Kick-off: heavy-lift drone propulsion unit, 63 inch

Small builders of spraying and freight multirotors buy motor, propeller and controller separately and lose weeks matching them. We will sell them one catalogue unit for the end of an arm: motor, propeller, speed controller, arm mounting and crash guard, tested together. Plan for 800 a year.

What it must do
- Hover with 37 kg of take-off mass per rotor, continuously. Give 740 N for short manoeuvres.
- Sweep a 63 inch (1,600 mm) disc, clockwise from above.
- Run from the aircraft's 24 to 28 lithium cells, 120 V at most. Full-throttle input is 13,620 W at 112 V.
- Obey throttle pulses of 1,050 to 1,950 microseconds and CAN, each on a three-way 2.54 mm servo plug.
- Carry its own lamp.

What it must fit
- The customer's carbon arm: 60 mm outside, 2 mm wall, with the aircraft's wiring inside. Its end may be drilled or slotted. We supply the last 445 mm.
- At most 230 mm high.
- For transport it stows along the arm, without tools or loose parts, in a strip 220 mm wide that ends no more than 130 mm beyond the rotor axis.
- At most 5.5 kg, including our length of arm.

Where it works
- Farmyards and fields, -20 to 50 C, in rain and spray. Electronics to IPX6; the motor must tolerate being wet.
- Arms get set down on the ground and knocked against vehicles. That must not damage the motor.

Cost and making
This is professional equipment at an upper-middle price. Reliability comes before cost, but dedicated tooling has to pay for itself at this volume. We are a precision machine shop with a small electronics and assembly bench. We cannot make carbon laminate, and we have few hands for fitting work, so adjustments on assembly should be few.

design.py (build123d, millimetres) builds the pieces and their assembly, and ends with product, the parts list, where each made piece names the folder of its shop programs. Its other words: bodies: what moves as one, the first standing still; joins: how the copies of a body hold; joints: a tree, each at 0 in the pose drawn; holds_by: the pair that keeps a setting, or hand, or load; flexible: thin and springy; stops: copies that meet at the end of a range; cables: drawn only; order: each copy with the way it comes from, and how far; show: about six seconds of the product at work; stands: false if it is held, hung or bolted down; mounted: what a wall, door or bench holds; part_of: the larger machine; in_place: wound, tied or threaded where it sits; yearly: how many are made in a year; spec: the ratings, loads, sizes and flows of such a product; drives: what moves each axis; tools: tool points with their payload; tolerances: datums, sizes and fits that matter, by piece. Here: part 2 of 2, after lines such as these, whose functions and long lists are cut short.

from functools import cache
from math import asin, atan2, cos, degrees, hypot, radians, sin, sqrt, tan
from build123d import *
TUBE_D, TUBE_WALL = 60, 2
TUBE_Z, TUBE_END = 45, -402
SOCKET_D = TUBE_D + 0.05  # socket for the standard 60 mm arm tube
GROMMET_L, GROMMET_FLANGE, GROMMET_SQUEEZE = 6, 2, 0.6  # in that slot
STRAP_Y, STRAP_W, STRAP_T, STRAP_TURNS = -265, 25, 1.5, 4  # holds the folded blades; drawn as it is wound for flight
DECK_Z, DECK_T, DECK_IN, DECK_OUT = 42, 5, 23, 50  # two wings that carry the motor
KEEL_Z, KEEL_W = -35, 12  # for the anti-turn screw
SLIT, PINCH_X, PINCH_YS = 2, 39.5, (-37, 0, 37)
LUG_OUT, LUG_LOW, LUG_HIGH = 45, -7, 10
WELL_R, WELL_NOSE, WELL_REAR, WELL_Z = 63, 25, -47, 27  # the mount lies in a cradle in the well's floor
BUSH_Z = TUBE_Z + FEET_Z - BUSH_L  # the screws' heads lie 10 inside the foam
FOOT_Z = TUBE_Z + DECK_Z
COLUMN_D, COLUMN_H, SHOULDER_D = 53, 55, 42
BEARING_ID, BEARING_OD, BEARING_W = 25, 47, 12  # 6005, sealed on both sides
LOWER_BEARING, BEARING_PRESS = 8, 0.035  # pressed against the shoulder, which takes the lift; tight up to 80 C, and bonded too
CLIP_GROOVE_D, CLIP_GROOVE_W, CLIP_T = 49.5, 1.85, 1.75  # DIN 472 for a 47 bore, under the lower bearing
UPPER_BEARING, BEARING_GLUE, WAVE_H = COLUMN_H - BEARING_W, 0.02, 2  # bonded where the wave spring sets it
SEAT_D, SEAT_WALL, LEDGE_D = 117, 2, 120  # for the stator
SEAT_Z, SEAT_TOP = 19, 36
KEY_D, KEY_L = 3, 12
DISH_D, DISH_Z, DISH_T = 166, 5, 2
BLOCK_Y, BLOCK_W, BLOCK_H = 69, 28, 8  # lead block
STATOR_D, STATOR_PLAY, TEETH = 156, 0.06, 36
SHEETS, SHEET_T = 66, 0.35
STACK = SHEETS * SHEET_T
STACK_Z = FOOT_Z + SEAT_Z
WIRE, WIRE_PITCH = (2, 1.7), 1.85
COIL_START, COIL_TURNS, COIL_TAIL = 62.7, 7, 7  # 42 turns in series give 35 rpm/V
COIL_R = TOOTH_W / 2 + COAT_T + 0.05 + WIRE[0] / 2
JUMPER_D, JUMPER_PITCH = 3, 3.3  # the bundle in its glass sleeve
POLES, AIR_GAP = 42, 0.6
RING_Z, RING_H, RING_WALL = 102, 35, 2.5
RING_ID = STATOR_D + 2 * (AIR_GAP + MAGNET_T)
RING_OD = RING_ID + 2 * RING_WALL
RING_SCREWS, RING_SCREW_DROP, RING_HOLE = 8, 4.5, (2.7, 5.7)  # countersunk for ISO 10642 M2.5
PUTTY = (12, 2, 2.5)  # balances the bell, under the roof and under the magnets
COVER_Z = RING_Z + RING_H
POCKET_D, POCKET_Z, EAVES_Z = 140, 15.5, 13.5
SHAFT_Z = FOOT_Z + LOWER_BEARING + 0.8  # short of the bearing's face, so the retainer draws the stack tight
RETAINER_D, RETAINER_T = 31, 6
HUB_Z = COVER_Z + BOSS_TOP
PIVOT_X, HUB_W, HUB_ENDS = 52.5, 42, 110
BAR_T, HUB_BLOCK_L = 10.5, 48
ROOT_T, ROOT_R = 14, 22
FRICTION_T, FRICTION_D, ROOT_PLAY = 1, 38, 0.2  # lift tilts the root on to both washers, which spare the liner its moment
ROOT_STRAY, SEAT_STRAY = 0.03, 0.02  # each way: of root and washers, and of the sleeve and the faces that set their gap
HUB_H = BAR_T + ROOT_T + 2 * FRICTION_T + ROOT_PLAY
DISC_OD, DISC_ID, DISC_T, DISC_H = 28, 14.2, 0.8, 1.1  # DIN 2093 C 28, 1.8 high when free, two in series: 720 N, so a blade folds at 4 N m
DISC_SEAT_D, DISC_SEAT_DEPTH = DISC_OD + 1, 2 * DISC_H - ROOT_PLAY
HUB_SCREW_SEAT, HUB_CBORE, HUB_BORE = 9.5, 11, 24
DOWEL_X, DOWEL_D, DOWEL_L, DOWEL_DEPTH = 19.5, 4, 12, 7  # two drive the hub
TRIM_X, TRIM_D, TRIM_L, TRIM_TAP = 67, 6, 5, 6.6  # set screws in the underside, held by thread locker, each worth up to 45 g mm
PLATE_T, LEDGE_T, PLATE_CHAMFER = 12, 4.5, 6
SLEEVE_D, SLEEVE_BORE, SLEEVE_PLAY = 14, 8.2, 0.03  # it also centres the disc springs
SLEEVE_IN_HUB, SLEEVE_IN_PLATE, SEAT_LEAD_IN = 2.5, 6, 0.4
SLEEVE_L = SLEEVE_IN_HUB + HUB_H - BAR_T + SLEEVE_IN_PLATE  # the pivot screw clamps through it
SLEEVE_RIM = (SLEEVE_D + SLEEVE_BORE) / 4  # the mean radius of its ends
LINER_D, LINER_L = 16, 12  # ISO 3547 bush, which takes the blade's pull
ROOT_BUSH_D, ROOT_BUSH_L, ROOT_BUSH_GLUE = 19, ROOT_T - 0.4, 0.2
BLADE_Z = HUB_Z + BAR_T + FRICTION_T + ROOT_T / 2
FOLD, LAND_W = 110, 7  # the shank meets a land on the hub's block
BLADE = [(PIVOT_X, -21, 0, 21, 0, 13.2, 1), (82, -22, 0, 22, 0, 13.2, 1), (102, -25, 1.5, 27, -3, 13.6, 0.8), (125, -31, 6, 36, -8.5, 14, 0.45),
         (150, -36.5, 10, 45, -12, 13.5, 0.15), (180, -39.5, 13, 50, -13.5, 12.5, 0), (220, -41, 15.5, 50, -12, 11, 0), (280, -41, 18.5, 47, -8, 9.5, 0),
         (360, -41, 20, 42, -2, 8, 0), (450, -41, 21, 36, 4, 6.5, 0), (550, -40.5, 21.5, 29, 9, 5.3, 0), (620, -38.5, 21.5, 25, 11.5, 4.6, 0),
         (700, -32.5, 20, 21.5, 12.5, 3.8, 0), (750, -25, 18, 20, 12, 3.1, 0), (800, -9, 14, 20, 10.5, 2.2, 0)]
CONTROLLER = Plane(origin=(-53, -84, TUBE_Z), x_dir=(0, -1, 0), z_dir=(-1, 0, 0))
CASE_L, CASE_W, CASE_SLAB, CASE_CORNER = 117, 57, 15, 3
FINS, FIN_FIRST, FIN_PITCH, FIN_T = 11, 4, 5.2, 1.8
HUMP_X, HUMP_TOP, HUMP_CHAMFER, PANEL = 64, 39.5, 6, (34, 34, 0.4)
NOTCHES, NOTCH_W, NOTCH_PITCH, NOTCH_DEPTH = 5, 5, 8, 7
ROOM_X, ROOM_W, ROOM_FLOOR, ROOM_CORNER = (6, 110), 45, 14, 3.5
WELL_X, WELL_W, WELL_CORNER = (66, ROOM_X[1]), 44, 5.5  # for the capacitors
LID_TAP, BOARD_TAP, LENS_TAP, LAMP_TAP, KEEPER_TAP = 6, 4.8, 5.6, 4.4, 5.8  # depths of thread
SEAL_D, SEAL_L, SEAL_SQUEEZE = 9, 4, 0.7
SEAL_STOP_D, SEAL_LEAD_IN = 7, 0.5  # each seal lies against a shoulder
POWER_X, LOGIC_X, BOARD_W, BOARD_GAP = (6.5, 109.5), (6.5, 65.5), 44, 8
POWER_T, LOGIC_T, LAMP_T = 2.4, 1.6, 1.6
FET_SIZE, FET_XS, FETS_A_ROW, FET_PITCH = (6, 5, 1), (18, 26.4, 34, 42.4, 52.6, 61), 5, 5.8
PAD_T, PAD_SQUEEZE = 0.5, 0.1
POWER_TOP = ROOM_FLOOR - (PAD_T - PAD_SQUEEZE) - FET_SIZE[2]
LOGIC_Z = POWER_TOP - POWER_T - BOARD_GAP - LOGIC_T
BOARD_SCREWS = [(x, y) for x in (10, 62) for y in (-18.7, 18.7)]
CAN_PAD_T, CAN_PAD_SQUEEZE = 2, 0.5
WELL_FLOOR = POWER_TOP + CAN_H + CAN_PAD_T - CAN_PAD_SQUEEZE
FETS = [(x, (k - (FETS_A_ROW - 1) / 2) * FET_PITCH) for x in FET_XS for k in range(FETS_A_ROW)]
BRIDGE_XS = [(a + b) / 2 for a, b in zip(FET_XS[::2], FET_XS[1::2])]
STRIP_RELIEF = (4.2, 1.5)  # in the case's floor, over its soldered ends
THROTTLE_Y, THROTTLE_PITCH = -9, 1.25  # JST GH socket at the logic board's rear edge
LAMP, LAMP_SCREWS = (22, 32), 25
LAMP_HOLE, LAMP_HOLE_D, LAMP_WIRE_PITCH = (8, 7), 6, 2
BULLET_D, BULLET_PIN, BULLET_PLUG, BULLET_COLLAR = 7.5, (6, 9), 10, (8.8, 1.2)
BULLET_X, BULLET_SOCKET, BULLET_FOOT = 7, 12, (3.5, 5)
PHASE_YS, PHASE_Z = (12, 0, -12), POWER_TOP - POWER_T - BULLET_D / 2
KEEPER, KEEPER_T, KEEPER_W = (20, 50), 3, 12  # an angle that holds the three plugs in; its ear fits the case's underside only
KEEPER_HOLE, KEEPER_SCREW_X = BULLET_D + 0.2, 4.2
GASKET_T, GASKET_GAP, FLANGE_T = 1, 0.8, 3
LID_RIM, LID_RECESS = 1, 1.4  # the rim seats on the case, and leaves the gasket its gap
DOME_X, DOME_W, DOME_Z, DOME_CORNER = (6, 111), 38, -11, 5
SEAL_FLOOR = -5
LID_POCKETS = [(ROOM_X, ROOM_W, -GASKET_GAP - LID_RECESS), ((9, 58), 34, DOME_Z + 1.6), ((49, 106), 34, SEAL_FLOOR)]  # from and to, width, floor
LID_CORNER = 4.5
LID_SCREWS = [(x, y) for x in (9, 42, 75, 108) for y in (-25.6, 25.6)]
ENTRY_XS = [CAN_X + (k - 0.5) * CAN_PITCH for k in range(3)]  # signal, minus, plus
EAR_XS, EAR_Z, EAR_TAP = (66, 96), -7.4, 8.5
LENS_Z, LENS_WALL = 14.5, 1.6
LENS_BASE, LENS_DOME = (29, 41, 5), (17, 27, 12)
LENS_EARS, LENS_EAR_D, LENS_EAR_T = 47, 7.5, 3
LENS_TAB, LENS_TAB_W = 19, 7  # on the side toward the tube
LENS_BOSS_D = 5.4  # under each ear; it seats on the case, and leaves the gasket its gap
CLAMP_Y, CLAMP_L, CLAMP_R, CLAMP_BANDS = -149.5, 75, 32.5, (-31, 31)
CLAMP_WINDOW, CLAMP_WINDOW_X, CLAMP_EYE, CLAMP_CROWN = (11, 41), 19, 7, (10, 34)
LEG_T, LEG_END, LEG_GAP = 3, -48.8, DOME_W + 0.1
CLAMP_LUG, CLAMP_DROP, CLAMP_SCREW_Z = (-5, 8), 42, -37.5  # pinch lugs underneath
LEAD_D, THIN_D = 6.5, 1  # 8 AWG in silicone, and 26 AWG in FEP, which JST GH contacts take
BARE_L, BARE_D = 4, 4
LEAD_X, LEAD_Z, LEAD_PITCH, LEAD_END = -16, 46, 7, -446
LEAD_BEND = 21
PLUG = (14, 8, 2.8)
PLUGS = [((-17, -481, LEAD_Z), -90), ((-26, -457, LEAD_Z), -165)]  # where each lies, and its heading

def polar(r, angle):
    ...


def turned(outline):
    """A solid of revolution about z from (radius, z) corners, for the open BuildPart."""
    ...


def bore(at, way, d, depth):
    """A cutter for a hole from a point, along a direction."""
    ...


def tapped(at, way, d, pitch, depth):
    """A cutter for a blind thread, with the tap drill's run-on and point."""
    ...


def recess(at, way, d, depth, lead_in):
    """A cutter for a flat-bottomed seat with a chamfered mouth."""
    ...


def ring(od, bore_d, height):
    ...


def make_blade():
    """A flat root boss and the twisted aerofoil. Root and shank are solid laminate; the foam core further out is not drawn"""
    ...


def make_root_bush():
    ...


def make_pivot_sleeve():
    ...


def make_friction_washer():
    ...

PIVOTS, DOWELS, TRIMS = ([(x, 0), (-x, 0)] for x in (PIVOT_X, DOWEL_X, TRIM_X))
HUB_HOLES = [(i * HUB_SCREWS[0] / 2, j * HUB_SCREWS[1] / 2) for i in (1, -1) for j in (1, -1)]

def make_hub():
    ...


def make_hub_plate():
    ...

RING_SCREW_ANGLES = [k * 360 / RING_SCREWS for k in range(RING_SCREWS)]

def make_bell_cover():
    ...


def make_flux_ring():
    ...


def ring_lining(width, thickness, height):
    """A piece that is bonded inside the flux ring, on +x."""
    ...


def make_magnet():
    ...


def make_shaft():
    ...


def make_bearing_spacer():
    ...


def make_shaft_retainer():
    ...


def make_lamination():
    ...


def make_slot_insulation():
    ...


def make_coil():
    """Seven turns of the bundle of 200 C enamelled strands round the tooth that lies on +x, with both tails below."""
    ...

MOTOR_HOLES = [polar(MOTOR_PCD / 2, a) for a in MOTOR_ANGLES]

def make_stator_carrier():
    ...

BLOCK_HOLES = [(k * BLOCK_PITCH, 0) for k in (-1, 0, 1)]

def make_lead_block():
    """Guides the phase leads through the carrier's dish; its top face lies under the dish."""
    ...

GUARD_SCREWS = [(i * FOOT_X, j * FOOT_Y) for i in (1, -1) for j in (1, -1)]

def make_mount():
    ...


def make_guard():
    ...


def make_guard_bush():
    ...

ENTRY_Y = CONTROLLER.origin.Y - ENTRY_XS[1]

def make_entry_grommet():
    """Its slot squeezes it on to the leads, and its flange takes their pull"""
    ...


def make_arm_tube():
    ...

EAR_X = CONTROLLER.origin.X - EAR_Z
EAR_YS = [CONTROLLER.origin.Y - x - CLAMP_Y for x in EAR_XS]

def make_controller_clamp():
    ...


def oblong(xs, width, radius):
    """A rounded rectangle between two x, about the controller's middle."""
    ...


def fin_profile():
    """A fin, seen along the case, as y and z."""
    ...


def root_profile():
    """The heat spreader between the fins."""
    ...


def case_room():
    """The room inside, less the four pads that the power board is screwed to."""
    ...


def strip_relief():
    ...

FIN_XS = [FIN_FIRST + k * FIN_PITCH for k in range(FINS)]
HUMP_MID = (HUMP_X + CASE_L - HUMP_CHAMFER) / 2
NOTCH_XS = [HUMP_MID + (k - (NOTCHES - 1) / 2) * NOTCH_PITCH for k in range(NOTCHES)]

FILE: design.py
def hump_panel():
    return Plane.XY.offset(HUMP_TOP) * oblong((HUMP_MID - PANEL[0] / 2, HUMP_MID + PANEL[0] / 2), PANEL[1], 3)


def hump_notches():
    """They rib the hump's shoulders."""
    with BuildSketch(Plane.XY.offset(HUMP_TOP), mode=Mode.PRIVATE) as notches:
        with Locations(*[(x, side * (CASE_W / 2 + 2)) for x in NOTCH_XS for side in (1, -1)]):
            SlotOverall(14, NOTCH_W, rotation=90)
    return notches.sketch


def make_controller_case():
    with BuildPart() as case:
        extrude(oblong((0, CASE_L), CASE_W, CASE_CORNER), amount=CASE_SLAB)
        extrude(Plane.YZ.offset(FIN_FIRST) * root_profile(), amount=HUMP_X - FIN_FIRST, dir=(1, 0, 0))
        for x in FIN_XS:
            extrude(Plane.YZ.offset(x) * fin_profile(), amount=FIN_T, dir=(1, 0, 0))
        with BuildPart(mode=Mode.PRIVATE) as hump:
            with BuildSketch():
                with Locations((HUMP_X, 0)):
                    Rectangle(CASE_L - HUMP_X, CASE_W, align=(Align.MIN, Align.CENTER))
            extrude(amount=HUMP_TOP)
            chamfer(hump.edges().group_by(Axis.Z)[-1].sort_by(Axis.X)[1:], HUMP_CHAMFER)
            extrude(oblong((0, CASE_L), CASE_W, CASE_CORNER), amount=HUMP_TOP, mode=Mode.INTERSECT)
        add(hump.part)
        extrude(hump_panel(), amount=-PANEL[2], mode=Mode.SUBTRACT)
        extrude(hump_notches(), amount=-NOTCH_DEPTH, mode=Mode.SUBTRACT)
        extrude(oblong(ROOM_X, ROOM_W, ROOM_CORNER), amount=POWER_TOP, mode=Mode.SUBTRACT)
        extrude(case_room(), amount=ROOM_FLOOR, dir=(0, 0, 1), mode=Mode.SUBTRACT)
        extrude(strip_relief(), amount=STRIP_RELIEF[1], mode=Mode.SUBTRACT)
        extrude(oblong(WELL_X, WELL_W, WELL_CORNER), amount=WELL_FLOOR, mode=Mode.SUBTRACT)
        add([tapped((x, y, 0), (0, 0, 1), 2.5, 0.45, LID_TAP) for x, y in LID_SCREWS], mode=Mode.SUBTRACT)
        add([tapped((x, y, POWER_TOP), (0, 0, 1), 2.5, 0.45, BOARD_TAP) for x, y in BOARD_SCREWS], mode=Mode.SUBTRACT)
        add([recess((0, y, PHASE_Z), (1, 0, 0), SEAL_D, BULLET_COLLAR[1] + SEAL_L, SEAL_LEAD_IN) for y in PHASE_YS], mode=Mode.SUBTRACT)
        add([bore((0, y, PHASE_Z), (1, 0, 0), SEAL_STOP_D, ROOM_X[0] + 1) for y in PHASE_YS], mode=Mode.SUBTRACT)
        add(tapped((KEEPER_SCREW_X, -CASE_W / 2, PHASE_Z), (0, 1, 0), 3, 0.5, KEEPER_TAP), mode=Mode.SUBTRACT)
        for side in (1, -1):
            add(tapped((CASE_L, side * LENS_EARS / 2, LENS_Z), (-1, 0, 0), 2.5, 0.45, LENS_TAP), mode=Mode.SUBTRACT)
            add(tapped((CASE_L, side * LAMP_SCREWS / 2, LENS_Z), (-1, 0, 0), 2, 0.4, LAMP_TAP), mode=Mode.SUBTRACT)
        add(bore((CASE_L, *LAMP_HOLE), (-1, 0, 0), LAMP_HOLE_D, CASE_L - ROOM_X[1] + 1), mode=Mode.SUBTRACT)
    return case.part


KEEPER_CORNER = (-KEEPER_T, -CASE_W / 2 - KEEPER_T)
KEEPER_HOLES = [((0, y - KEEPER_CORNER[1], 0), (1, 0, 0), KEEPER_HOLE) for y in PHASE_YS] + [((KEEPER_SCREW_X + KEEPER_T, 0, 0), (0, 1, 0), 3.4)]


def make_plug_keeper():
    """About its outer corner. It is threaded on the motor's leads before their plugs are crimped, and so keeps the phases in order"""
    with BuildPart() as keeper:
        with BuildSketch():
            Rectangle(KEEPER[0], KEEPER_T, align=Align.MIN)
            Rectangle(KEEPER_T, KEEPER[1], align=Align.MIN)
        extrude(amount=KEEPER_W / 2, both=True)
        add([bore(at, way, d, KEEPER_T) for at, way, d in KEEPER_HOLES], mode=Mode.SUBTRACT)
    return keeper.part


def inside_rim(play=0):
    edge = LID_RIM + play
    return oblong((edge, CASE_L - edge), CASE_W - 2 * edge, CASE_CORNER - edge)


def make_controller_lid():
    with BuildPart() as lid:
        extrude(oblong((0, CASE_L), CASE_W, CASE_CORNER), amount=-GASKET_GAP - FLANGE_T)
        extrude(oblong(DOME_X, DOME_W, DOME_CORNER), amount=DOME_Z)
        extrude(inside_rim(), amount=-GASKET_GAP, mode=Mode.SUBTRACT)
        for xs, width, floor in LID_POCKETS:
            extrude(oblong(xs, width, LID_CORNER), amount=floor, mode=Mode.SUBTRACT)
        add([bore((x, y, 0), (0, 0, -1), 2.8, GASKET_GAP + FLANGE_T) for x, y in LID_SCREWS], mode=Mode.SUBTRACT)
        add([recess((x, 0, SEAL_FLOOR), (0, 0, -1), SEAL_D, SEAL_L, SEAL_LEAD_IN) for x in ENTRY_XS], mode=Mode.SUBTRACT)
        add([recess((x, 0, DOME_Z), (0, 0, 1), SEAL_STOP_D, -DOME_Z, SEAL_LEAD_IN) for x in ENTRY_XS], mode=Mode.SUBTRACT)
        add([tapped((x, side * DOME_W / 2, EAR_Z), (0, -side, 0), 3, 0.5, EAR_TAP) for x in EAR_XS for side in (1, -1)], mode=Mode.SUBTRACT)
    return lid.part


def make_lid_gasket():
    with BuildPart() as gasket:
        with BuildSketch():
            add(inside_rim(0.3))
            add(oblong(ROOM_X, ROOM_W, ROOM_CORNER), mode=Mode.SUBTRACT)
            with Locations(*[(x, y + y / abs(y)) for x, y in LID_SCREWS]):  # it seals inside the screws
                SlotCenterToCenter(2, 2.8, rotation=90, mode=Mode.SUBTRACT)
        extrude(amount=GASKET_T)
    return gasket.part


def make_thermal_pad():
    with BuildPart() as pad:
        extrude(oblong((FET_XS[0] - 4, FET_XS[-1] + 4), FETS_A_ROW * FET_PITCH + 1, 2), amount=PAD_T)
    return pad.part


def make_capacitor_pad():
    with BuildPart() as pad:
        extrude(oblong((WELL_X[0] + 1, WELL_X[1] - 1), WELL_W - 2, WELL_CORNER - 1), amount=CAN_PAD_T)
    return pad.part


def board(xs, thickness):
    with BuildPart() as pcb:
        with BuildSketch():
            add(oblong(xs, BOARD_W, 3))
            with Locations(*BOARD_SCREWS):
                Circle(1.35, mode=Mode.SUBTRACT)
        extrude(amount=thickness)
    return pcb.part


def make_power_board():
    return board(POWER_X, POWER_T)


def make_logic_board():
    return board(LOGIC_X, LOGIC_T)


def make_lamp_board():
    with BuildPart() as pcb:
        with BuildSketch():
            RectangleRounded(*LAMP, 2)
            with GridLocations(0, LAMP_SCREWS, 1, 2):
                Circle(1.1, mode=Mode.SUBTRACT)
        extrude(amount=LAMP_T)
    return pcb.part


def lens_step(size, wall):
    """One drafted step of the lens; with a wall, the room inside it."""
    length, width, height = size
    lean = 2 * height * tan(radians(3))
    faces = [Plane.XY.offset(z) * RectangleRounded(length - 2 * wall - less, width - 2 * wall - less, 4 - wall - less / 2, mode=Mode.PRIVATE) for z, less in ((0, 0), (height - wall, lean))]
    solid = Solid.make_loft([f.wire() for f in faces])
    return solid.fillet(0.5 if wall else 1.2, solid.edges().group_by(Axis.Z)[-1])


def make_lens():
    steps = [(lens_step(size, 0), lens_step(size, LENS_WALL)) for size in (LENS_BASE, LENS_DOME)]
    with BuildPart() as lens:
        with BuildSketch():
            SlotCenterToCenter(LENS_EARS, LENS_EAR_D, rotation=90)
        extrude(amount=LENS_EAR_T, taper=2)
        with BuildSketch():
            with Locations((LENS_TAB - LENS_TAB_W, 0)):
                SlotOverall(2 * LENS_TAB_W, LENS_TAB_W)
        extrude(amount=LENS_EAR_T, taper=2)
        add([outer for outer, _ in steps])
        fillet(lens.faces().filter_by(Plane.XY).sort_by(Axis.Z)[-2].inner_wires()[0].edges(), 0.6)
        add([inner for _, inner in steps], mode=Mode.SUBTRACT)
        with GridLocations(0, LENS_EARS, 1, 2):
            Cylinder(LENS_BOSS_D / 2, GASKET_GAP, align=(Align.CENTER, Align.CENTER, Align.MAX))
            Cylinder(1.4, 4 * LENS_EAR_T, mode=Mode.SUBTRACT)
    return lens.part


def make_lens_gasket():
    with BuildPart() as gasket:
        with BuildSketch():
            RectangleRounded(*LENS_BASE[:2], 4)
            RectangleRounded(LAMP[0] + 1, LAMP[1] + 1, 2, mode=Mode.SUBTRACT)
        extrude(amount=GASKET_T)
    return gasket.part


# ================================================================ Bought parts
def socket_screw(d, length, head, key):
    """ISO 4762."""
    with BuildPart() as screw:
        add(turned([(0, -length), (0.4 * d, -length), (d / 2, 0.1 * d - length), (d / 2, 0), (head / 2, 0), (head / 2, 0.9 * d), (0.45 * head, d), (0, d)]))
        with BuildSketch(Plane.XY.offset(d)):
            RegularPolygon(key / 2, 6, major_radius=False)
        extrude(amount=-0.55 * d, mode=Mode.SUBTRACT)
    return screw.part


def button_screw(d, length, head, key):
    """ISO 7380."""
    with BuildPart() as screw:
        add(turned([(0, -length), (0.4 * d, -length), (d / 2, 0.1 * d - length), (d / 2, 0), (head / 2, 0), (head / 2, 0.08 * d), (0.45 * head, 0.22 * d), (0.25 * head, 0.55 * d), (0, 0.55 * d)]))
        with BuildSketch(Plane.XY.offset(0.55 * d)):
            RegularPolygon(key / 2, 6, major_radius=False)
        extrude(amount=-0.35 * d, mode=Mode.SUBTRACT)
    return screw.part


def sunk_screw(d, length, key):
    """ISO 10642."""
    with BuildPart() as screw:
        add(turned([(0, -length), (0.4 * d, -length), (d / 2, 0.1 * d - length), (d / 2, -0.62 * d), (1.12 * d, 0), (0, 0)]))
        with BuildSketch():
            RegularPolygon(key / 2, 6, major_radius=False)
        extrude(amount=-0.44 * d, mode=Mode.SUBTRACT)
    return screw.part


def bearing_ring(od, bore_d, seat):
    """One ring of a 6005, chamfered on the side that is seated."""
    with BuildPart() as race:
        add(ring(od, bore_d, BEARING_W))
        chamfer(race.edges().filter_by(GeomType.CIRCLE).group_by(SortBy.RADIUS)[seat], 0.5)
    return race.part


def make_wave_spring():
    """Four waves, drawn 0.1 into each face that it presses on."""
    strip = 0.46
    rims = [Edge.make_spline([Vector(*polar(r, a), (WAVE_H + 0.2 - strip) * (1 + cos(radians(4 * a))) / 2 - 0.1) for a in range(0, 360, 9)], periodic=True) for r in (19.6, 23.4)]
    with BuildPart() as spring:
        add(Solid.extrude(Face.make_surface_from_curves(*rims), (0, 0, strip)))
    return spring.part


def make_disc_spring():
    """Drawn a little into what each rim presses on."""
    low, high = -0.1, DISC_H + 0.05
    with BuildPart() as spring:
        add(turned([(DISC_OD / 2, low), (DISC_OD / 2, low + DISC_T), (DISC_ID / 2, high), (DISC_ID / 2, high - DISC_T)]))
    return spring.part


def make_circlip():
    """As it sits in its groove."""
    r = CLIP_GROOVE_D / 2
    with BuildPart() as clip:
        with BuildSketch():
            Circle(r)
            with Locations((1, 0)):
                Circle(r - 3.4, mode=Mode.SUBTRACT)
            with Locations(*[polar(r - 3.3, a) for a in (-25, 25)]):
                Circle(3.1)
                Circle(1.25, mode=Mode.SUBTRACT)
            Rectangle(2 * r, 13, align=(Align.MIN, Align.CENTER), mode=Mode.SUBTRACT)
        extrude(amount=CLIP_T)
    return clip.part


def make_phase_plug():
    """Sleeve, collar, insulated neck for the seal, and sprung pin; the case's face lies at z = 0."""
    (pin, length), (collar, rim) = BULLET_PIN, BULLET_COLLAR
    tip = BULLET_X + length
    with BuildPart() as plug:
        add(turned([(0, -BULLET_PLUG), (BULLET_D / 2, -BULLET_PLUG), (BULLET_D / 2, 0), (collar / 2, 0), (collar / 2, rim), (LEAD_D / 2, rim), (LEAD_D / 2, BULLET_X - 0.5),
                    (pin / 2, BULLET_X), (pin / 2, tip - 1), (pin / 2 - 1, tip), (0, tip)]))
    return plug.part


def make_phase_socket():
    """Along x from its mouth, with its solder foot on top."""
    with BuildPart() as socket:
        add(bore((0, 0, 0), (1, 0, 0), BULLET_D - 0.1, BULLET_SOCKET))
        Box(*BULLET_FOOT, BULLET_D / 2, align=(Align.MIN, Align.CENTER, Align.MIN))
        add(recess((0, 0, 0), (1, 0, 0), BULLET_PIN[0], BULLET_PIN[1] + 0.5, 0.4), mode=Mode.SUBTRACT)
    return socket.part


def set_screw(d, length, key):
    """ISO 4026."""
    with BuildPart() as screw:
        add(turned([(0, -length), (0.38 * d, -length), (d / 2, 0.12 * d - length), (d / 2, 0), (0, 0)]))
        with BuildSketch():
            RegularPolygon(key / 2, 6, major_radius=False)
        extrude(amount=-length / 2, mode=Mode.SUBTRACT)
    return screw.part


def make_transistor():
    with BuildPart() as fet:
        Box(*FET_SIZE, align=(Align.CENTER, Align.CENTER, Align.MIN))
    return fet.part


def make_plug():
    """Three-way servo housing, 2.54 pitch; the lead enters at the origin."""
    with BuildPart() as plug:
        Box(*PLUG, align=(Align.MIN, Align.CENTER, Align.CENTER))
        with Locations(*[(PLUG[0], k * 2.54, 0) for k in (-1, 0, 1)]):
            Box(8, 1, 1, mode=Mode.SUBTRACT)
    return plug.part


def facing(at, way):
    return Location(Plane(origin=at, z_dir=way))


INSIDE = Location(CONTROLLER)
LAMP_FACE = INSIDE * Location(Plane(origin=(CASE_L, 0, LENS_Z), x_dir=(0, 0, -1), z_dir=(1, 0, 0)))
UP, DOWN = (0, 0, 1), (0, 0, -1)

if __name__ == "__main__":
    lamination, coil, magnet, blade = make_lamination(), make_coil(), make_magnet(), make_blade()
    putty, liner, trim_screw = ring_lining(*PUTTY), ring(LINER_D, SLEEVE_D, LINER_L), set_screw(TRIM_D, TRIM_L, 3)
    root_bush, sleeve, friction, guard_bush, transistor, plug = make_root_bush(), make_pivot_sleeve(), make_friction_washer(), make_guard_bush(), make_transistor(), make_plug()
    disc_spring, dowel, phase_plug, phase_socket = make_disc_spring(), Solid.make_cylinder(DOWEL_D / 2, DOWEL_L), make_phase_plug(), make_phase_socket()
    inner_ring, outer_ring = bearing_ring(32, BEARING_ID, 0), bearing_ring(BEARING_OD, 32.4, -1)
    washer, seal, spacer = ring(16, 8.4, 1.6), ring(SEAL_D + SEAL_SQUEEZE, LEAD_D, SEAL_L), ring(4.5, 2.7, BOARD_GAP)
    m8x40, m6x20, m6x16, m5x16 = socket_screw(8, 40, 13, 6), socket_screw(6, 20, 10, 5), socket_screw(6, 16, 10, 5), socket_screw(5, 16, 8.5, 4)
    m4x12, m3x10, m25x8, m25x16, m2x5 = socket_screw(4, 12, 7, 3), socket_screw(3, 10, 5.5, 2.5), socket_screw(2.5, 8, 4.5, 2), socket_screw(2.5, 16, 4.5, 2), socket_screw(2, 5, 3.8, 1.5)
    m25x6, m4x14, m4x6 = sunk_screw(2.5, 6, 1.5), button_screw(4, 14, 7.6, 2.5), button_screw(4, 6, 7.6, 2.5)
    roots = [Rot(0, 0, a) * Pos(PIVOT_X, 0, BLADE_Z) for a in (0, 180)]
    bearings = [Pos(0, 0, FOOT_Z + z) for z in (LOWER_BEARING, UPPER_BEARING)]
    plate_top = HUB_Z + HUB_H + PLATE_T
    assembly = Compound(children=[
        Pos(0, 0, TUBE_Z) * make_arm_tube(),  # Arm tube-1
        facing((0, STRAP_Y, TUBE_Z), (0, 1, 0)) * ring(TUBE_D + 2 * STRAP_TURNS * STRAP_T, SOCKET_D, STRAP_W),  # Transport strap-1
        Pos(0, 0, TUBE_Z) * make_mount(),  # Mount-1
        *[facing((PINCH_X, y, TUBE_Z + LUG_LOW), DOWN) * m5x16 for y in PINCH_YS],  # Pinch screw
        facing((0, 0, TUBE_Z + KEEL_Z), DOWN) * button_screw(5, 8, 9.5, 3),  # Anti-turn screw-1
        Location() * make_guard(),  # Guard-1
        *[Pos(x, y, BUSH_Z) * guard_bush for x, y in GUARD_SCREWS],  # Guard bush
        *[facing((x, y, BUSH_Z), DOWN) * m4x14 for x, y in GUARD_SCREWS],  # Guard screw
        Pos(0, 0, FOOT_Z) * make_stator_carrier(),  # Stator carrier-1
        *[facing((x, y, FOOT_Z - DECK_T), DOWN) * m6x16 for x, y in MOTOR_HOLES],  # Motor screw
        Pos(0, SEAT_D / 2, FOOT_Z + SEAT_TOP - KEY_L) * Solid.make_cylinder(KEY_D / 2, KEY_L),  # Stator key-1
        *[Pos(0, 0, STACK_Z + k * SHEET_T) * lamination for k in range(SHEETS)],  # Lamination
        Pos(0, 0, STACK_Z) * make_slot_insulation(),  # Slot insulation-1
        *[Pos(0, 0, STACK_Z + STACK / 2) * Rot(0, 0, k * 360 / TEETH) * coil for k in range(TEETH)],  # Coil
        Pos(0, BLOCK_Y, FOOT_Z + DISH_Z) * make_lead_block(),  # Lead block-1
        *[place * outer_ring for place in bearings],  # Bearing outer ring
        *[place * inner_ring for place in bearings],  # Bearing inner ring
        Pos(0, 0, FOOT_Z + LOWER_BEARING - CLIP_T) * make_circlip(),  # Circlip-1
        Pos(0, 0, FOOT_Z + UPPER_BEARING - WAVE_H) * make_wave_spring(),  # Wave spring-1
        Pos(0, 0, FOOT_Z + LOWER_BEARING + BEARING_W) * make_bearing_spacer(),  # Bearing spacer-1
        Pos(0, 0, SHAFT_Z) * make_shaft(),  # Shaft-1
        Pos(0, 0, FOOT_Z + LOWER_BEARING - RETAINER_T) * make_shaft_retainer(),  # Shaft retainer-1
        facing((0, 0, FOOT_Z + LOWER_BEARING - RETAINER_T + 0.04), DOWN) * sunk_screw(8, 20, 5),  # Retainer screw-1
        Pos(0, 0, COVER_Z) * make_bell_cover(),  # Bell cover-1
        Pos(0, 0, RING_Z) * make_flux_ring(),  # Flux ring-1
        *[facing((*polar(RING_OD / 2 - 0.05, a), COVER_Z - RING_SCREW_DROP), (*polar(1, a), 0)) * m25x6 for a in RING_SCREW_ANGLES],  # Ring screw
        *[Pos(0, 0, STACK_Z) * Rot(0, 0, k * 360 / POLES) * magnet for k in range(POLES)],  # Magnet
        Pos(0, 0, RING_Z + 0.5) * putty,  # Balance putty-1
        Rot(0, 0, 90) * Pos((POCKET_D - RING_ID) / 2 - 0.1, 0, COVER_Z + POCKET_Z - PUTTY[2]) * putty,  # Balance putty-2
        *[Pos(x, y, HUB_Z - DOWEL_DEPTH) * dowel for x, y in DOWELS],  # Drive pin
        Pos(0, 0, HUB_Z) * make_hub(),  # Hub-1
        *[facing((x, y, HUB_Z), DOWN) * trim_screw for x, y in TRIMS],  # Trim screw
        *[Pos(x, y, HUB_Z + HUB_SCREW_SEAT) * m6x20 for x, y in HUB_HOLES],  # Hub screw
        *[Pos(x, y, HUB_Z + BAR_T - SLEEVE_IN_HUB) * sleeve for x, y in PIVOTS],  # Pivot sleeve
        *[Pos(x, y, HUB_Z + z) * friction for z in (BAR_T, BAR_T + FRICTION_T + ROOT_T) for x, y in PIVOTS],  # Friction washer
        *[Pos(x, y, HUB_Z + HUB_H - ROOT_PLAY) * disc_spring for x, y in PIVOTS],  # Disc spring
        *[facing((x, y, HUB_Z + HUB_H + DISC_SEAT_DEPTH), DOWN) * disc_spring for x, y in PIVOTS],  # Disc spring
        *[root * blade for root in roots],  # Blade
        *[root * Pos(0, 0, -ROOT_BUSH_L / 2) * root_bush for root in roots],  # Root bush
        *[root * Pos(0, 0, -LINER_L / 2) * liner for root in roots],  # Pivot liner
        Pos(0, 0, HUB_Z + HUB_H) * make_hub_plate(),  # Hub plate-1
        *[Pos(x, y, plate_top) * washer for x, y in PIVOTS],  # Pivot washer
        *[Pos(x, y, plate_top + 1.6) * m8x40 for x, y in PIVOTS],  # Pivot screw
        Pos(0, CLAMP_Y, TUBE_Z) * make_controller_clamp(),  # Controller clamp-1
        *[facing((CLAMP_LUG[0], CLAMP_Y + y, TUBE_Z + CLAMP_SCREW_Z), (-1, 0, 0)) * m4x12 for y in CLAMP_BANDS],  # Clamp screw
        *[Pos(0, CLAMP_Y + y, TUBE_Z + CLAMP_CROWN[1]) * m4x6 for y in CLAMP_BANDS],  # Locating screw
        *[facing((EAR_X, CLAMP_Y + y, TUBE_Z + side * (LEG_GAP / 2 + LEG_T)), (0, 0, side)) * m3x10 for side in (1, -1) for y in EAR_YS],  # Controller screw
        Location(Plane(origin=(-CLAMP_R, ENTRY_Y, TUBE_Z), x_dir=(0, 1, 0), z_dir=(1, 0, 0))) * make_entry_grommet(),  # Entry grommet-1
        INSIDE * make_controller_case(),  # Controller case-1
        INSIDE * Pos(0, 0, ROOM_FLOOR - PAD_T + PAD_SQUEEZE / 2) * make_thermal_pad(),  # Thermal pad-1
        INSIDE * Pos(0, 0, WELL_FLOOR - CAN_PAD_T) * make_capacitor_pad(),  # Capacitor pad-1
        INSIDE * Pos(0, 0, POWER_TOP - POWER_T) * make_power_board(),  # Power board-1
        *[INSIDE * Pos(x, y, POWER_TOP) * transistor for x, y in FETS],  # Transistor
        *[INSIDE * Pos(x, y, LOGIC_Z + LOGIC_T) * spacer for x, y in BOARD_SCREWS],  # Board spacer
        INSIDE * Pos(0, 0, LOGIC_Z + LOGIC_T) * Rot(180, 0, 0) * make_logic_board(),  # Logic board-1
        *[INSIDE * facing((x, y, LOGIC_Z), DOWN) * m25x16 for x, y in BOARD_SCREWS],  # Board screw
        INSIDE * Pos(0, 0, -(GASKET_GAP + GASKET_T) / 2) * make_lid_gasket(),  # Lid gasket-1
        INSIDE * make_controller_lid(),  # Controller lid-1
        *[INSIDE * facing((x, y, -GASKET_GAP - FLANGE_T), DOWN) * m25x8 for x, y in LID_SCREWS],  # Lid screw
        *[INSIDE * facing((BULLET_COLLAR[1], y, PHASE_Z), (1, 0, 0)) * seal for y in PHASE_YS],  # Lead seal
        *[INSIDE * Pos(x, 0, SEAL_FLOOR - SEAL_L) * seal for x in ENTRY_XS],  # Lead seal
        INSIDE * facing((ROOM_X[1], *LAMP_HOLE), (1, 0, 0)) * ring(LAMP_HOLE_D + 0.5, 3.4, CASE_L - ROOM_X[1] - 1.5),  # Lamp grommet-1
        LAMP_FACE * make_lamp_board(),  # Lamp board-1
        *[LAMP_FACE * Pos(0, side * LAMP_SCREWS / 2, LAMP_T) * m2x5 for side in (1, -1)],  # Lamp screw
        LAMP_FACE * Pos(0, 0, (GASKET_GAP - GASKET_T) / 2) * make_lens_gasket(),  # Lens gasket-1
        LAMP_FACE * Pos(0, 0, GASKET_GAP) * make_lens(),  # Lens-1
        *[LAMP_FACE * Pos(0, side * LENS_EARS / 2, GASKET_GAP + LENS_EAR_T) * m25x8 for side in (1, -1)],  # Lens screw
        *[INSIDE * facing((0, y, PHASE_Z), (1, 0, 0)) * phase_plug for y in PHASE_YS],  # Phase plug
        *[INSIDE * Pos(BULLET_X, y, PHASE_Z) * phase_socket for y in PHASE_YS],  # Phase socket
        INSIDE * Pos(*KEEPER_CORNER, PHASE_Z) * make_plug_keeper(),  # Plug keeper-1
        INSIDE * facing((KEEPER_SCREW_X, KEEPER_CORNER[1], PHASE_Z), (0, -1, 0)) * socket_screw(3, 8, 5.5, 2.5),  # Keeper screw-1
        *[Pos(*at) * Rot(0, 0, heading) * plug for at, heading in PLUGS],  # Signal plug
    ])


# ================================================================ Product
def copies(name, count, first=1):
    return [f"{name}-{k}" for k in range(first, first + count)]


def made(name, material, finish):
    return {name: {"folder": name.lower().replace(" ", "_"), "material": material, "finish": finish}}


def step(what, way, travel):
    return {"put": [what] if isinstance(what, str) else what, "from": list(way), "travel": travel}


LEFT, RIGHT, FRONT, REAR = (-1, 0, 0), (1, 0, 0), (0, 1, 0), (0, -1, 0)
BLACK = "#141416 anodised aluminium"
WINDING, TAIL_Z = "AabBCcaABbcC", STACK_Z - COIL_TAIL  # a small letter is a coil that is entered at its outer tail
LANE_Z, DIP, STAR, LINK_BOW = TAIL_Z - JUMPER_PITCH, 2.4, 265, 1.2  # a jumper drops to its lane within DIP degrees
LAMP_SOCKET_Z, THROTTLE_Z, SHEATH_END = LOGIC_Z + LOGIC_T + 2.2, LOGIC_Z - 2.2, SEAL_FLOOR + 1


def cable(d, finish, *points):
    return {"d": d, "finish": finish, "through": [["frame", list(at), list(way)] for at, way in points]}


def inside(x, y, z):
    return tuple(CONTROLLER.from_local_coords((x, y, z)))


def phase_leads(k):
    """A link from the socket to its half bridge; and the motor's lead from the plug through the guard's left bay, round the mount's nose and up through the lead block.
    The bow round the nose gives way while the plug is drawn back."""
    (x0, y0, z), x = inside(-BULLET_PLUG, PHASE_YS[k], PHASE_Z), BLOCK_HOLES[k][0]
    return [cable(LEAD_D, "black rubber", *((inside(end, PHASE_YS[k], PHASE_Z), REAR) for end in (BULLET_X + BULLET_SOCKET, BRIDGE_XS[k] + 2))),
            cable(LEAD_D, "black rubber", ((x0, y0, z), FRONT), ((x0, WELL_NOSE, z), FRONT), ((x - LEAD_BEND, BLOCK_Y, z), RIGHT),
                  ((x, BLOCK_Y, z + LEAD_BEND), UP), ((x, BLOCK_Y, FOOT_Z + DISH_Z), UP))]


def throttle_wire(k, finish):
    """From the sheath's end to the logic board's socket, in a loop that lets the lid be held off while it is plugged."""
    y = (k - 1.5) * THROTTLE_PITCH
    return cable(THIN_D, finish, (inside(ENTRY_XS[0], y, SHEATH_END), LEFT), (inside(ENTRY_XS[0] + 5, y - 5, PHASE_Z), (0, -1, -1)),
                 (inside(ENTRY_XS[1] + 3, THROTTLE_Y + y, LOGIC_Z + 2), RIGHT), (inside(LOGIC_X[1], THROTTLE_Y + y, THROTTLE_Z), FRONT))


def tube_lead(k, z, finish, start):
    """Out through the lid's seal, into the tube by its grommet, and along it to the aircraft."""
    y = inside(ENTRY_XS[k], 0, 0)[1]
    x = GROMMET_L - CLAMP_R + LEAD_BEND + (2 - k) * LEAD_PITCH
    return cable(LEAD_D, finish, (inside(ENTRY_XS[k], 0, start), RIGHT), ((x - LEAD_BEND, y, TUBE_Z), RIGHT), ((x, y - LEAD_BEND, TUBE_Z), REAR),
                 ((x, TUBE_END + 150, z), REAR), ((LEAD_X, TUBE_END + 50, z), REAR), ((LEAD_X, LEAD_END, z), REAR))


def plug_wire(k, side, finish):
    at, heading = PLUGS[k]
    end = Pos(*at) * Rot(0, 0, heading) * Pos(0, side * THIN_D / 2, 0)
    return cable(THIN_D, finish, ((LEAD_X + (1 - 2 * k + side / 2) * THIN_D, LEAD_END, LEAD_Z), REAR), (tuple(end.position), (*polar(1, heading), 0)))


def jumper(*points):
    """A sleeved end of the winding through (radius, angle, z); the bundle is limp, and is laced and varnished where it lies."""
    places = [Vector(*polar(r, a), z) for r, a, z in points]
    return cable(JUMPER_D, "copper", *((p, (places[min(k + 1, len(places) - 1)] - places[max(k - 1, 0)]).normalized()) for k, p in enumerate(places)))


def by_lane(start, end, lane):
    """The way between two ends: across at the tails' level, and round the stator one level lower, in the phase's own lane on the dish."""
    (r, a, z0), (_, b, z1) = start, end
    if z0 == z1 and abs(b - a) < 1.5 * 360 / TEETH:  # the link between neighbours bows away from the lanes
        return [start, (r + (LINK_BOW if r > BLOCK_Y else -LINK_BOW), (a + b) / 2, z0), end]
    if abs(b - a) < 3 * DIP:  # a lead that rises under its first coil
        return [start, *[(r, a, TAIL_Z - 1)] * (z0 < LANE_Z and lane == BLOCK_Y), end]
    dip = DIP if b > a else -DIP
    way_in = [start, *[(lane, a, TAIL_Z)] * (z0 == TAIL_Z)]
    if lane == BLOCK_Y and 90 < a < 100:  # the middle lane stays high over the leads
        a += 3 * dip
        way_in.append((lane, a, TAIL_Z))
    count = max(1, round(abs(b - a) / 8))
    run = [(lane, a + dip + (b - a - 2 * dip) * k / count, LANE_Z) for k in range(count + 1)]
    return [*way_in, *run, *[(lane, b, TAIL_Z)] * (z1 == TAIL_Z), end]


def winding():
    """Each phase runs from its lead both ways round the stator, six coils in series each way, to the star point at the rear."""
    tails = [(hypot(x, y), degrees(atan2(y, x))) for x, y in ((COIL_START, COIL_R), (COIL_START + (COIL_TURNS - 0.5) * WIRE_PITCH, -COIL_R))]
    lanes = [BLOCK_Y + k * JUMPER_PITCH for k in (1, 0, -1)]
    jumpers = [jumper(*((lane, STAR, LANE_Z) for lane in lanes))]
    for phase, lane, (x, _) in zip("CBA", lanes, BLOCK_HOLES):
        for teeth, star in ((range(TEETH // 4, 3 * TEETH // 4), STAR), (range(TEETH // 4 - 1, -TEETH // 4 - 1, -1), STAR - 360)):
            ends = [(hypot(x, BLOCK_Y), degrees(atan2(BLOCK_Y, x)), FOOT_Z + DISH_Z + DISH_T)]
            for k in teeth:
                if (letter := WINDING[k % len(WINDING)]).upper() == phase:
                    ends += [(r, a + k * 360 / TEETH, TAIL_Z) for r, a in tails[::1 if letter.isupper() else -1]]
            ends.append((lane, star, LANE_Z))
            jumpers += [jumper(*by_lane(a, b, lane)) for a, b in zip(ends[::2], ends[1::2])]
    return jumpers


product = {
    "name": "Heavy-lift drone propulsion unit, 63 inch",
    "yearly": 800,
    "part_of": "heavy-lift multirotor",
    "stands": False,
    "mounted": ["Arm tube-1"],
    "pieces": {
        **made("Root bush", "stainless steel 303", "stainless steel"),
        **made("Pivot sleeve", "stainless steel 420", "stainless steel"),
        **made("Friction washer", "acetal (POM)", "black plastic"),
        **made("Hub", "aluminium 7075-T6", BLACK),
        **made("Hub plate", "aluminium 7075-T6", BLACK),
        **made("Bell cover", "aluminium 6061-T6", BLACK),
        **made("Flux ring", "mild steel S235", "#2a2a2e paint"),
        **made("Shaft", "alloy steel 42CrMo4", "blackened steel"),
        **made("Bearing spacer", "aluminium 7075-T6", "aluminium"),
        **made("Shaft retainer", "stainless steel 303", "stainless steel"),
        **made("Lamination", "electrical steel M270-35A", "steel"),
        **made("Coil", "copper", "copper"),
        **made("Stator carrier", "aluminium 6061-T6", BLACK),
        **made("Lead block", "rubber EPDM", "black rubber"),
        **made("Mount", "aluminium 6061-T6", BLACK),
        **made("Guard", "foam", "#2e2e2e plastic"),  # expanded polypropylene, 60 g/l
        **made("Guard bush", "aluminium 6061-T6", BLACK),
        **made("Controller clamp", "aluminium 6061-T6", BLACK),
        **made("Entry grommet", "rubber EPDM", "black rubber"),
        **made("Controller case", "aluminium 6061-T6", BLACK),
        **made("Controller lid", "aluminium 6061-T6", BLACK),
        **made("Lid gasket", "silicone", "black rubber"),
        **made("Thermal pad", "silicone", "#8fa8c8 plastic"),  # ceramic-filled, 6 W/m K
        **made("Capacitor pad", "silicone", "#8fa8c8 plastic"),  # soft gap filler, 3 W/m K
        **made("Plug keeper", "aluminium 6061-T6", BLACK),
        **made("Power board", "FR4", "green"),
        **made("Logic board", "FR4", "green"),

        **made("Lamp board", "FR4", "white"),
        **made("Lens", "PC", "#c4c0f4 plastic"),
        **made("Lens gasket", "silicone", "black rubber"),
        # Like the tube, the blades come from a laminator. At 2,370 rpm each pulls 6 kN: 50 MPa beside the bore of the solid root, whose laminate bears 400.
        # Their plies at 45 degrees (G 15 GPa) keep the twist from diverging up to 5,700 rpm.
        "Blade": {"bought": f"folding propeller blade 63 x 24 CW, woven carbon and epoxy, solid root 44 x 14 with its faces ground to +-{ROOT_STRAY}, in pairs matched to 40 g mm",
                  "material": "carbon fibre", "finish": "#343436 plastic", "grams": 260},
        "Arm tube": {"bought": "carbon fibre tube 60 x 2, cut to length, drilled and slotted", "material": "carbon fibre", "finish": "#2c2c2c plastic", "grams": 250},
        "Magnet": {"bought": "arc magnet N45UH 10 x 3 x 23, nickel plated", "finish": "nickel", "grams": 5.1},
        "Bearing outer ring": {"bought": "BEARING 6005"},  # 6005-2RS C3; balls and seals are not drawn
        "Bearing inner ring": {"bought": "BEARING 6005"},
        "Pivot liner": {"bought": "plain bush ISO 3547 14 x 16 x 12, PTFE-lined bronze", "material": "phosphor bronze", "finish": "bronze", "grams": 4.5},
        "Slot insulation": {"bought": "insulating epoxy resin, class H, as a powder that is fused on the stack 0.25 thick", "material": "epoxy resin", "finish": "#2f7d4f plastic", "grams": 16},
        "Balance putty": {"bought": "two-part balancing putty", "material": "epoxy resin", "finish": "#3a6fb0 plastic", "grams": 0.15},
        "Wave spring": {"bought": "wave spring washer 39.2 x 46.8 x 0.46 for a 47 bore, 3.8 free height, 129 N at 2", "material": "spring steel", "flexible": True, "grams": 1.9},
        "Disc spring": {"bought": "disc spring DIN 2093 C 28 x 14.2 x 0.8, stainless, 1.8 free height, 720 N at 1.1", "material": "stainless spring steel 301", "flexible": True, "grams": 2.9},
        "Circlip": {"bought": "internal circlip DIN 472 47 x 1.75", "material": "spring steel", "finish": "blackened steel", "flexible": True, "grams": 6},
        "Drive pin": {"bought": "ISO2338 4x12"},
        "Stator key": {"bought": "ISO2338 3x12"},
        "Transistor": {"bought": "N-channel MOSFET 150 V 4.4 mOhm, 5 x 6 with top cooling", "finish": "black plastic", "grams": 0.1},
        "Board spacer": {"bought": "plain spacer 4.5 x 2.7 x 8, glass-filled nylon", "material": "PA6-GF30", "finish": "white plastic", "grams": 0.1},
        "Lead seal": {"bought": "single-wire seal for a 6.5 mm lead in a 9 mm bore", "material": "silicone", "finish": "black rubber", "grams": 0.2},
        "Lamp grommet": {"bought": "sleeve grommet for a 6 mm bore", "material": "silicone", "finish": "black rubber", "grams": 0.2},
        "Phase plug": {"bought": "bullet plug 6 mm, 180 A, gold plated, insulated up to its pin, with a collar", "finish": "black plastic", "grams": 4},
        "Phase socket": {"bought": "board socket for a 6 mm bullet, 180 A, gold plated, sleeved, with a solder foot and cup", "material": "brass", "finish": "black plastic", "grams": 2.5},
        "Signal plug": {"bought": "servo plug, 3-way, 2.54 pitch, keyed", "finish": "#4a4a4a plastic", "grams": 0.4},
        "Transport strap": {"bought": "hook-and-loop strap 25 x 830, 1.5 thick, hooks on one side and loops on the other, red", "finish": "#c8161c plastic", "grams": 12},
        "Pivot screw": {"bought": "ISO4762 M8x40", "finish": "stainless steel"},
        "Pivot washer": {"bought": "ISO7089 M8", "finish": "stainless steel"},
        "Ring screw": {"bought": "ISO10642 M2.5x6", "finish": "stainless steel"},
        "Hub screw": {"bought": "ISO4762 M6x20", "finish": "blackened steel"},
        "Trim screw": {"bought": "ISO4026 M6x5", "finish": "stainless steel"},
        "Retainer screw": {"bought": "ISO10642 M8x20"},
        "Motor screw": {"bought": "ISO4762 M6x16"},
        "Pinch screw": {"bought": "ISO4762 M5x16"},
        "Anti-turn screw": {"bought": "ISO7380 M5x8"},
        "Guard screw": {"bought": "ISO7380 M4x14"},
        "Clamp screw": {"bought": "ISO4762 M4x12", "finish": "blackened steel"},
        "Locating screw": {"bought": "ISO7380 M4x6", "finish": "blackened steel"},
        "Controller screw": {"bought": "ISO4762 M3x10", "finish": "blackened steel"},
        "Keeper screw": {"bought": "ISO4762 M3x8", "finish": "blackened steel"},
        "Lid screw": {"bought": "ISO4762 M2.5x8", "finish": "blackened steel"},
        "Board screw": {"bought": "ISO4762 M2.5x16"},
        "Lamp screw": {"bought": "ISO4762 M2x5"},
        "Lens screw": {"bought": "ISO4762 M2.5x8", "finish": "blackened steel"},
    },
    "bodies": {
        "frame": ["Arm tube-1"],
        "rotor": ["Bell cover-1", "Flux ring-1", "Shaft-1", "Bearing spacer-1", "Shaft retainer-1", "Retainer screw-1", "Hub-1", "Hub plate-1",
                  *copies("Bearing inner ring", 2), *copies("Ring screw", RING_SCREWS), *copies("Magnet", POLES), *copies("Drive pin", 2), *copies("Hub screw", 4),
                  *copies("Pivot sleeve", 2), *copies("Friction washer", 4), *copies("Disc spring", 4), *copies("Pivot washer", 2), *copies("Pivot screw", 2),
                  *copies("Balance putty", 2), *copies("Trim screw", 2)],
        "blade A": ["Blade-1", "Root bush-1", "Pivot liner-1"],
        "blade B": ["Blade-2", "Root bush-2", "Pivot liner-2"],
    },
    "joins": [
        ["Mount-1", "Arm tube-1", "clamp"], ["Controller clamp-1", "Arm tube-1", "clamp"],
        ["Transport strap-1", "Arm tube-1", "glue"],  # by its first turn
        *[[name, "Bell cover-1", "press"] for name in ["Shaft-1", *copies("Drive pin", 2)]],
        ["Flux ring-1", "Bell cover-1", "glue"],
        *[[name, "Flux ring-1", "glue"] for name in copies("Magnet", POLES)],  # north and south in turn, with heat-proof epoxy
        *[[name, "Stator carrier-1", "glue"] for name in ("Lamination-1", "Stator key-1", "Lead block-1")],
        *[[f"Lamination-{k + 1}", f"Lamination-{k}", "glue"] for k in range(1, SHEETS)],
        ["Slot insulation-1", "Lamination-33", "glue"],
        *[[name, "Slot insulation-1", "glue"] for name in copies("Coil", TEETH)],  # by the varnish
        # Both outer rings take heat-proof retaining compound. Column and spacer are both aluminium, so the preload stays when they are hot.
        ["Bearing outer ring-1", "Stator carrier-1", "press"], ["Bearing outer ring-2", "Stator carrier-1", "glue"],
        ["Balance putty-1", "Flux ring-1", "glue"], ["Balance putty-2", "Bell cover-1", "glue"],
        *[[f"Pivot liner-{k}", f"Root bush-{k}", "press"] for k in (1, 2)],
        *[[f"Root bush-{k}", f"Blade-{k}", "glue"] for k in (1, 2)],
        *[[name, "Power board-1", "solder"] for name in [*copies("Transistor", len(FETS)), *copies("Phase socket", 3)]],
        *[[name, "Controller case-1", "glue"] for name in ("Thermal pad-1", "Capacitor pad-1")],  # they hold by their own tack
        *[[name, "Controller case-1", "press"] for name in [*copies("Lead seal", 3), "Lamp grommet-1"]],
        *[[name, "Controller lid-1", "press"] for name in copies("Lead seal", 3, 4)],
        ["Entry grommet-1", "Controller clamp-1", "press"],
    ],
    "joints": [
        {"name": "rotor", "type": "hinge", "on": "frame", "moves": "rotor", "at": [0, 0, FOOT_Z + COLUMN_H / 2], "axis": [0, 0, -1]},
        {"name": "fold A", "type": "hinge", "on": "rotor", "moves": "blade A", "at": [PIVOT_X, 0, BLADE_Z], "axis": [0, 0, 1], "range": [-FOLD, FOLD], "holds_by": ["Friction washer-3", "Blade-1"]},
        {"name": "fold B", "type": "hinge", "on": "rotor", "moves": "blade B", "at": [-PIVOT_X, 0, BLADE_Z], "axis": [0, 0, 1], "range": [-FOLD, FOLD], "holds_by": ["Friction washer-4", "Blade-2"]},
    ],
    "stops": [{"joint": joint, "at": at, "between": [name, "Hub-1"]} for joint, name in (("fold A", "Blade-1"), ("fold B", "Blade-2")) for at in (-FOLD, FOLD)],
    # 35 rpm/V, direct drive: 23.5 N m at 1,730 rpm holds 37 kg in hover; full throttle, 46.4 N m at 2,370 rpm, lifts twice that.
    "drives": [{"joint": "rotor", "by": ["Lamination-33", "Magnet-1"], "rated": 23.5, "peak": 46.4, "speed": 2370 * 6, "brake": False}],
    # The payload is the take-off mass for each rotor: it hangs on the arm tube, and the blades lift it. Their tips mark the reach
    "tools": [{"on": "Hub-1", "at": [0, 0, BLADE_Z], "payload_kg": 37},
              *[{"on": f"Blade-{k}", "at": [side * BLADE[-1][0], 0, BLADE_Z + BLADE[-1][2]], "payload_kg": 0} for k, side in ((1, 1), (2, -1))]],
    # Battery rail: the aircraft's 24 to 28 cells, 120 V, 45 A in hover and 150 A at peak, by the red and the black lead (8 AWG) to the power board.
    #   Main fuse, pre-charge and the switch that cuts the drive belong to the aircraft; the controller stops on loss of signal.
    # DC link: eight series pairs of hybrid capacitors, 600 uF, 160 V, 3 mOhm. The ripple of 43 A in hover makes 0.35 W in each can, and 85 A at full throttle 1.4 W.
    # Surges: 150 A cut off in 1.5 uH of leads lifts the link by 8 V, to 128. Braking energy goes to the battery only: at 125 V a comparator
    #   stops the bridge and the rotor coasts, with 68 V of its own at most. The weakest part on the rail bears 140 V.
    # Motor: three half bridges of 2 x 5 MOSFETs on the power board, by links, sockets, plugs and three phase leads (8 AWG) to a star winding; no brake, no encoder.
    #   160 A rms at peak torque make 180 W in the bridge: 22 K across its pad, and 150 C at the junctions if it lasted; the thermistor cuts back sooner, to 30.6 N m at the lowest.
    #   The rotor's angle comes from the three phase voltages and currents; each current also trips a comparator at 280 A.
    # 12 V, 0.25 A: step-down converter on the logic board, behind a 500 mA fuse, for the three gate drivers and, by two thin wires, the lamp board.
    # 3.3 V, 0.1 A: a second step-down converter on the logic board, for processor, CAN transceiver, three current sensors and the power board's thermistor.
    # Throttle: a sheathed cable to the logic board, which ends in a CAN plug (red high, grey low) and a pulse plug (white signal, black ground).
    "cables": [
        *[lead for k in range(3) for lead in phase_leads(k)],
        *winding(),
        tube_lead(2, LEAD_Z + LEAD_PITCH, "#c8161c rubber", POWER_TOP - POWER_T),
        tube_lead(1, LEAD_Z - LEAD_PITCH, "black rubber", POWER_TOP - POWER_T),
        tube_lead(0, LEAD_Z, "black rubber", SHEATH_END),
        *[throttle_wire(k, colour + " plastic") for k, colour in enumerate(("black", "white", "red", "grey"))],
        *[cable(BARE_D, "brass", *(((LEAD_X, y, LEAD_Z + side * LEAD_PITCH), REAR) for y in (LEAD_END, LEAD_END - BARE_L))) for side in (1, -1)],
        plug_wire(0, 1, "red plastic"), plug_wire(0, -1, "grey plastic"), plug_wire(1, 1, "white plastic"), plug_wire(1, -1, "black plastic"),
        *[cable(THIN_D, finish, (inside(LOGIC_X[1], LAMP_HOLE[0] + side * 0.65, LAMP_SOCKET_Z), REAR), (inside(ROOM_X[1], LAMP_HOLE[0] + side * LAMP_WIRE_PITCH / 2, LAMP_HOLE[1]), REAR),
                (inside(CASE_L, LAMP_HOLE[0] + side * LAMP_WIRE_PITCH / 2, LAMP_HOLE[1]), REAR)) for side, finish in ((1, "red plastic"), (-1, "black plastic"))],
    ],
    "spec": {
        "grams": 5090 + 280,  # the pieces; and leads, winding ends and capacitors
        "size": [1600, None, None], "volts": 112, "watts": 13620,
        "ip": 6,  # IPX6: the controller is sealed, the motor is vented and varnished
        "loads": [{"on": "Hub-1", "newtons": 740, "way": [0, 0, 1], "at": [0, 0, BLADE_Z]}, {"joint": "rotor", "newton_metres": 46.4},
                  *[{"on": f"Root bush-{k}", "newtons": 6500, "way": [side, 0, 0], "at": [side * PIVOT_X, 0, BLADE_Z]} for k, side in ((1, 1), (2, -1))]],
    },
    # These faces set the play of each blade's root. The washers are cut from gauged sheet.
    "tolerances": {
        "Hub": {"features": [{"at": [PIVOT_X, y, z], "place": SEAT_STRAY} for y, z in ((SLEEVE_D, BAR_T), (SLEEVE_RIM, BAR_T - SLEEVE_IN_HUB))]},
        "Hub plate": {"features": [{"at": [PIVOT_X, SLEEVE_RIM, SLEEVE_IN_PLATE], "place": SEAT_STRAY}]},
        "Pivot sleeve": {"datums": [[0, SLEEVE_RIM, 0]], "features": [{"at": [0, SLEEVE_RIM, SLEEVE_L], "place": SEAT_STRAY}]},
        "Friction washer": {"datums": [[0, SLEEVE_D, 0]], "features": [{"at": [0, SLEEVE_D, FRICTION_T], "place": ROOT_STRAY}]},
    },
    # Every screw takes medium thread locker; the lens screws have a nylon patch, as the liquid crazes polycarbonate.
    # Pivot and retainer screws 15 N m, hub and motor screws 9, pinch screws 2, clamp screws 0.8.
    "order": [
        {"group": "stator", "steps": [
            {"put": ["Lamination-1"]},
            *[step(name, UP, 10) for name in copies("Lamination", SHEETS - 1, 2)],
            {"put": ["Slot insulation-1"], "in_place": "poured"},
            {"put": copies("Coil", TEETH), "in_place": "wound"}]},  # then joined, laced, varnished, and tested at 1,000 V against the stack
        {"group": "bell", "steps": [
            {"put": ["Bell cover-1"]},
            step("Shaft-1", UP, 70),
            step(copies("Drive pin", 2), UP, 15),
            step("Flux ring-1", DOWN, 60),
            *[step(name, (*polar(1, a), 0), 15) for name, a in zip(copies("Ring screw", RING_SCREWS), RING_SCREW_ANGLES)],
            step(copies("Magnet", POLES), DOWN, 40),
            step(copies("Balance putty", 2), DOWN, 60)]},  # on the balancer, in two planes, to 20 g mm in all; place and amount differ from bell to bell
        {"group": "motor", "steps": [
            {"put": ["Stator carrier-1"]},
            step("Stator key-1", UP, 40),
            step("Lead block-1", DOWN, 20),
            step("@stator", UP, 50),
            step(["Bearing outer ring-1", "Bearing inner ring-1"], DOWN, 30),
            step("Circlip-1", DOWN, 15),
            step("Bearing spacer-1", UP, 45),
            step("Wave spring-1", UP, 20),
            step(["Bearing outer ring-2", "Bearing inner ring-2"], UP, 20),
            step("@bell", UP, 60),  # a ground pilot, screwed into the shaft's end, finds both bearings before the magnets pull, and comes out below
            step("Shaft retainer-1", DOWN, 20),
            step("Retainer screw-1", DOWN, 30)]},
        # The links and both battery leads are soldered here, on the bench; nothing is soldered in the case.
        {"group": "power stage", "steps": [{"put": ["Power board-1"]}, step(copies("Transistor", len(FETS)), LEFT, 10), step(copies("Phase socket", 3), RIGHT, 10)]},
        # The lid carries the throttle cable, and slides down the battery leads, which draw its seals against their shoulders.
        {"group": "lid", "steps": [{"put": ["Controller lid-1"]}, step(copies("Lead seal", 3, 4), LEFT, 10)]},
        {"group": "controller", "steps": [
            {"put": ["Controller case-1"]},
            step(copies("Lead seal", 3), FRONT, 10),
            step("Thermal pad-1", RIGHT, 20),
            step("Capacitor pad-1", RIGHT, 40),
            step("@power stage", RIGHT, 45),
            step(copies("Board spacer", 4), RIGHT, 15),
            step("Logic board-1", RIGHT, 15),
            step(copies("Board screw", 4), RIGHT, 20),
            step("Lamp grommet-1", REAR, 10),
            step("Lamp board-1", REAR, 10),
            step(copies("Lamp screw", 2), REAR, 10),
            step("Lens gasket-1", REAR, 10),
            step("Lens-1", REAR, 15),
            step(copies("Lens screw", 2), REAR, 20),
            step("Lid gasket-1", RIGHT, 10),
            step("@lid", RIGHT, 15),
            step(copies("Lid screw", len(LID_SCREWS)), RIGHT, 20)]},
        *[{"group": f"blade {k}", "steps": [{"put": [f"Blade-{k}"]}, step(f"Root bush-{k}", UP, 30), step(f"Pivot liner-{k}", UP, 30)]} for k in (1, 2)],
        # The hub is tried with its pair of blades on a balancing arbor, and trimmed to 30 g mm by shortening one of its set screws.
        {"group": "hub", "steps": [{"put": ["Hub-1"]}, step(copies("Trim screw", 2), DOWN, 15)]},
        {"put": ["Mount-1"]},
        step("@motor", UP, 20),
        step(copies("Motor screw", 4), DOWN, 90),
        step("Guard-1", DOWN, 90),
        step(copies("Guard bush", 4), DOWN, 15),
        step(copies("Guard screw", 4), DOWN, 20),
        step("Arm tube-1", REAR, 140),
        step("Anti-turn screw-1", DOWN, 25),
        step(copies("Pinch screw", 3), DOWN, 60),
        step("Controller clamp-1", REAR, 300),
        step(copies("Locating screw", 2), UP, 15),
        step(copies("Clamp screw", 2), LEFT, 50),
        step("Transport strap-1", REAR, 180),  # rolled up, on to a band of glue
        # Grommet, phase plugs and keeper ride on their leads, which go in with the controller and the motor; the signal plugs are crimped on last
        step("Entry grommet-1", LEFT, 30),
        step("@controller", LEFT, 60),
        step(copies("Controller screw", 2), UP, 30),
        step(copies("Controller screw", 2, 3), DOWN, 30),
        {"put": copies("Phase plug", 3), "path": [[0, 17, 0], [-50, 0, 0]]},  # in the open, between guard and controller
        {"put": ["Plug keeper-1"], "path": [[0, 11, 0], [-50, 0, 0]]},
        step("Keeper screw-1", DOWN, 20),
        step(copies("Signal plug", 2), REAR, 20),
        step("@hub", UP, 20),
        step(copies("Hub screw", 4), UP, 45),
        step(copies("Pivot sleeve", 2), UP, 20),
        step(copies("Friction washer", 2), UP, 25),
        step("@blade 1", UP, 45),
        step("@blade 2", UP, 45),
        step(copies("Friction washer", 2, 3), UP, 10),
        step(copies("Disc spring", 2), UP, 10),
        step(copies("Disc spring", 2, 3), UP, 10),
        step("Hub plate-1", UP, 20),
        step(copies("Pivot washer", 2), UP, 10),
        step(copies("Pivot screw", 2), UP, 50),  # then, between upper washer and plate, a 0.05 leaf must enter and a 0.35 leaf must not
    ],
    "show": [
        {"move": {"fold A": -90, "fold B": 90}, "seconds": 1},
        {"move": {"fold A": 0, "fold B": 0}, "seconds": 1},
        {"light": True, "seconds": 0.3},
        {"move": {"rotor": 360}, "seconds": 1.2},
        {"move": {"rotor": 2160}, "seconds": 2.5, "steady": True},
    ],
}
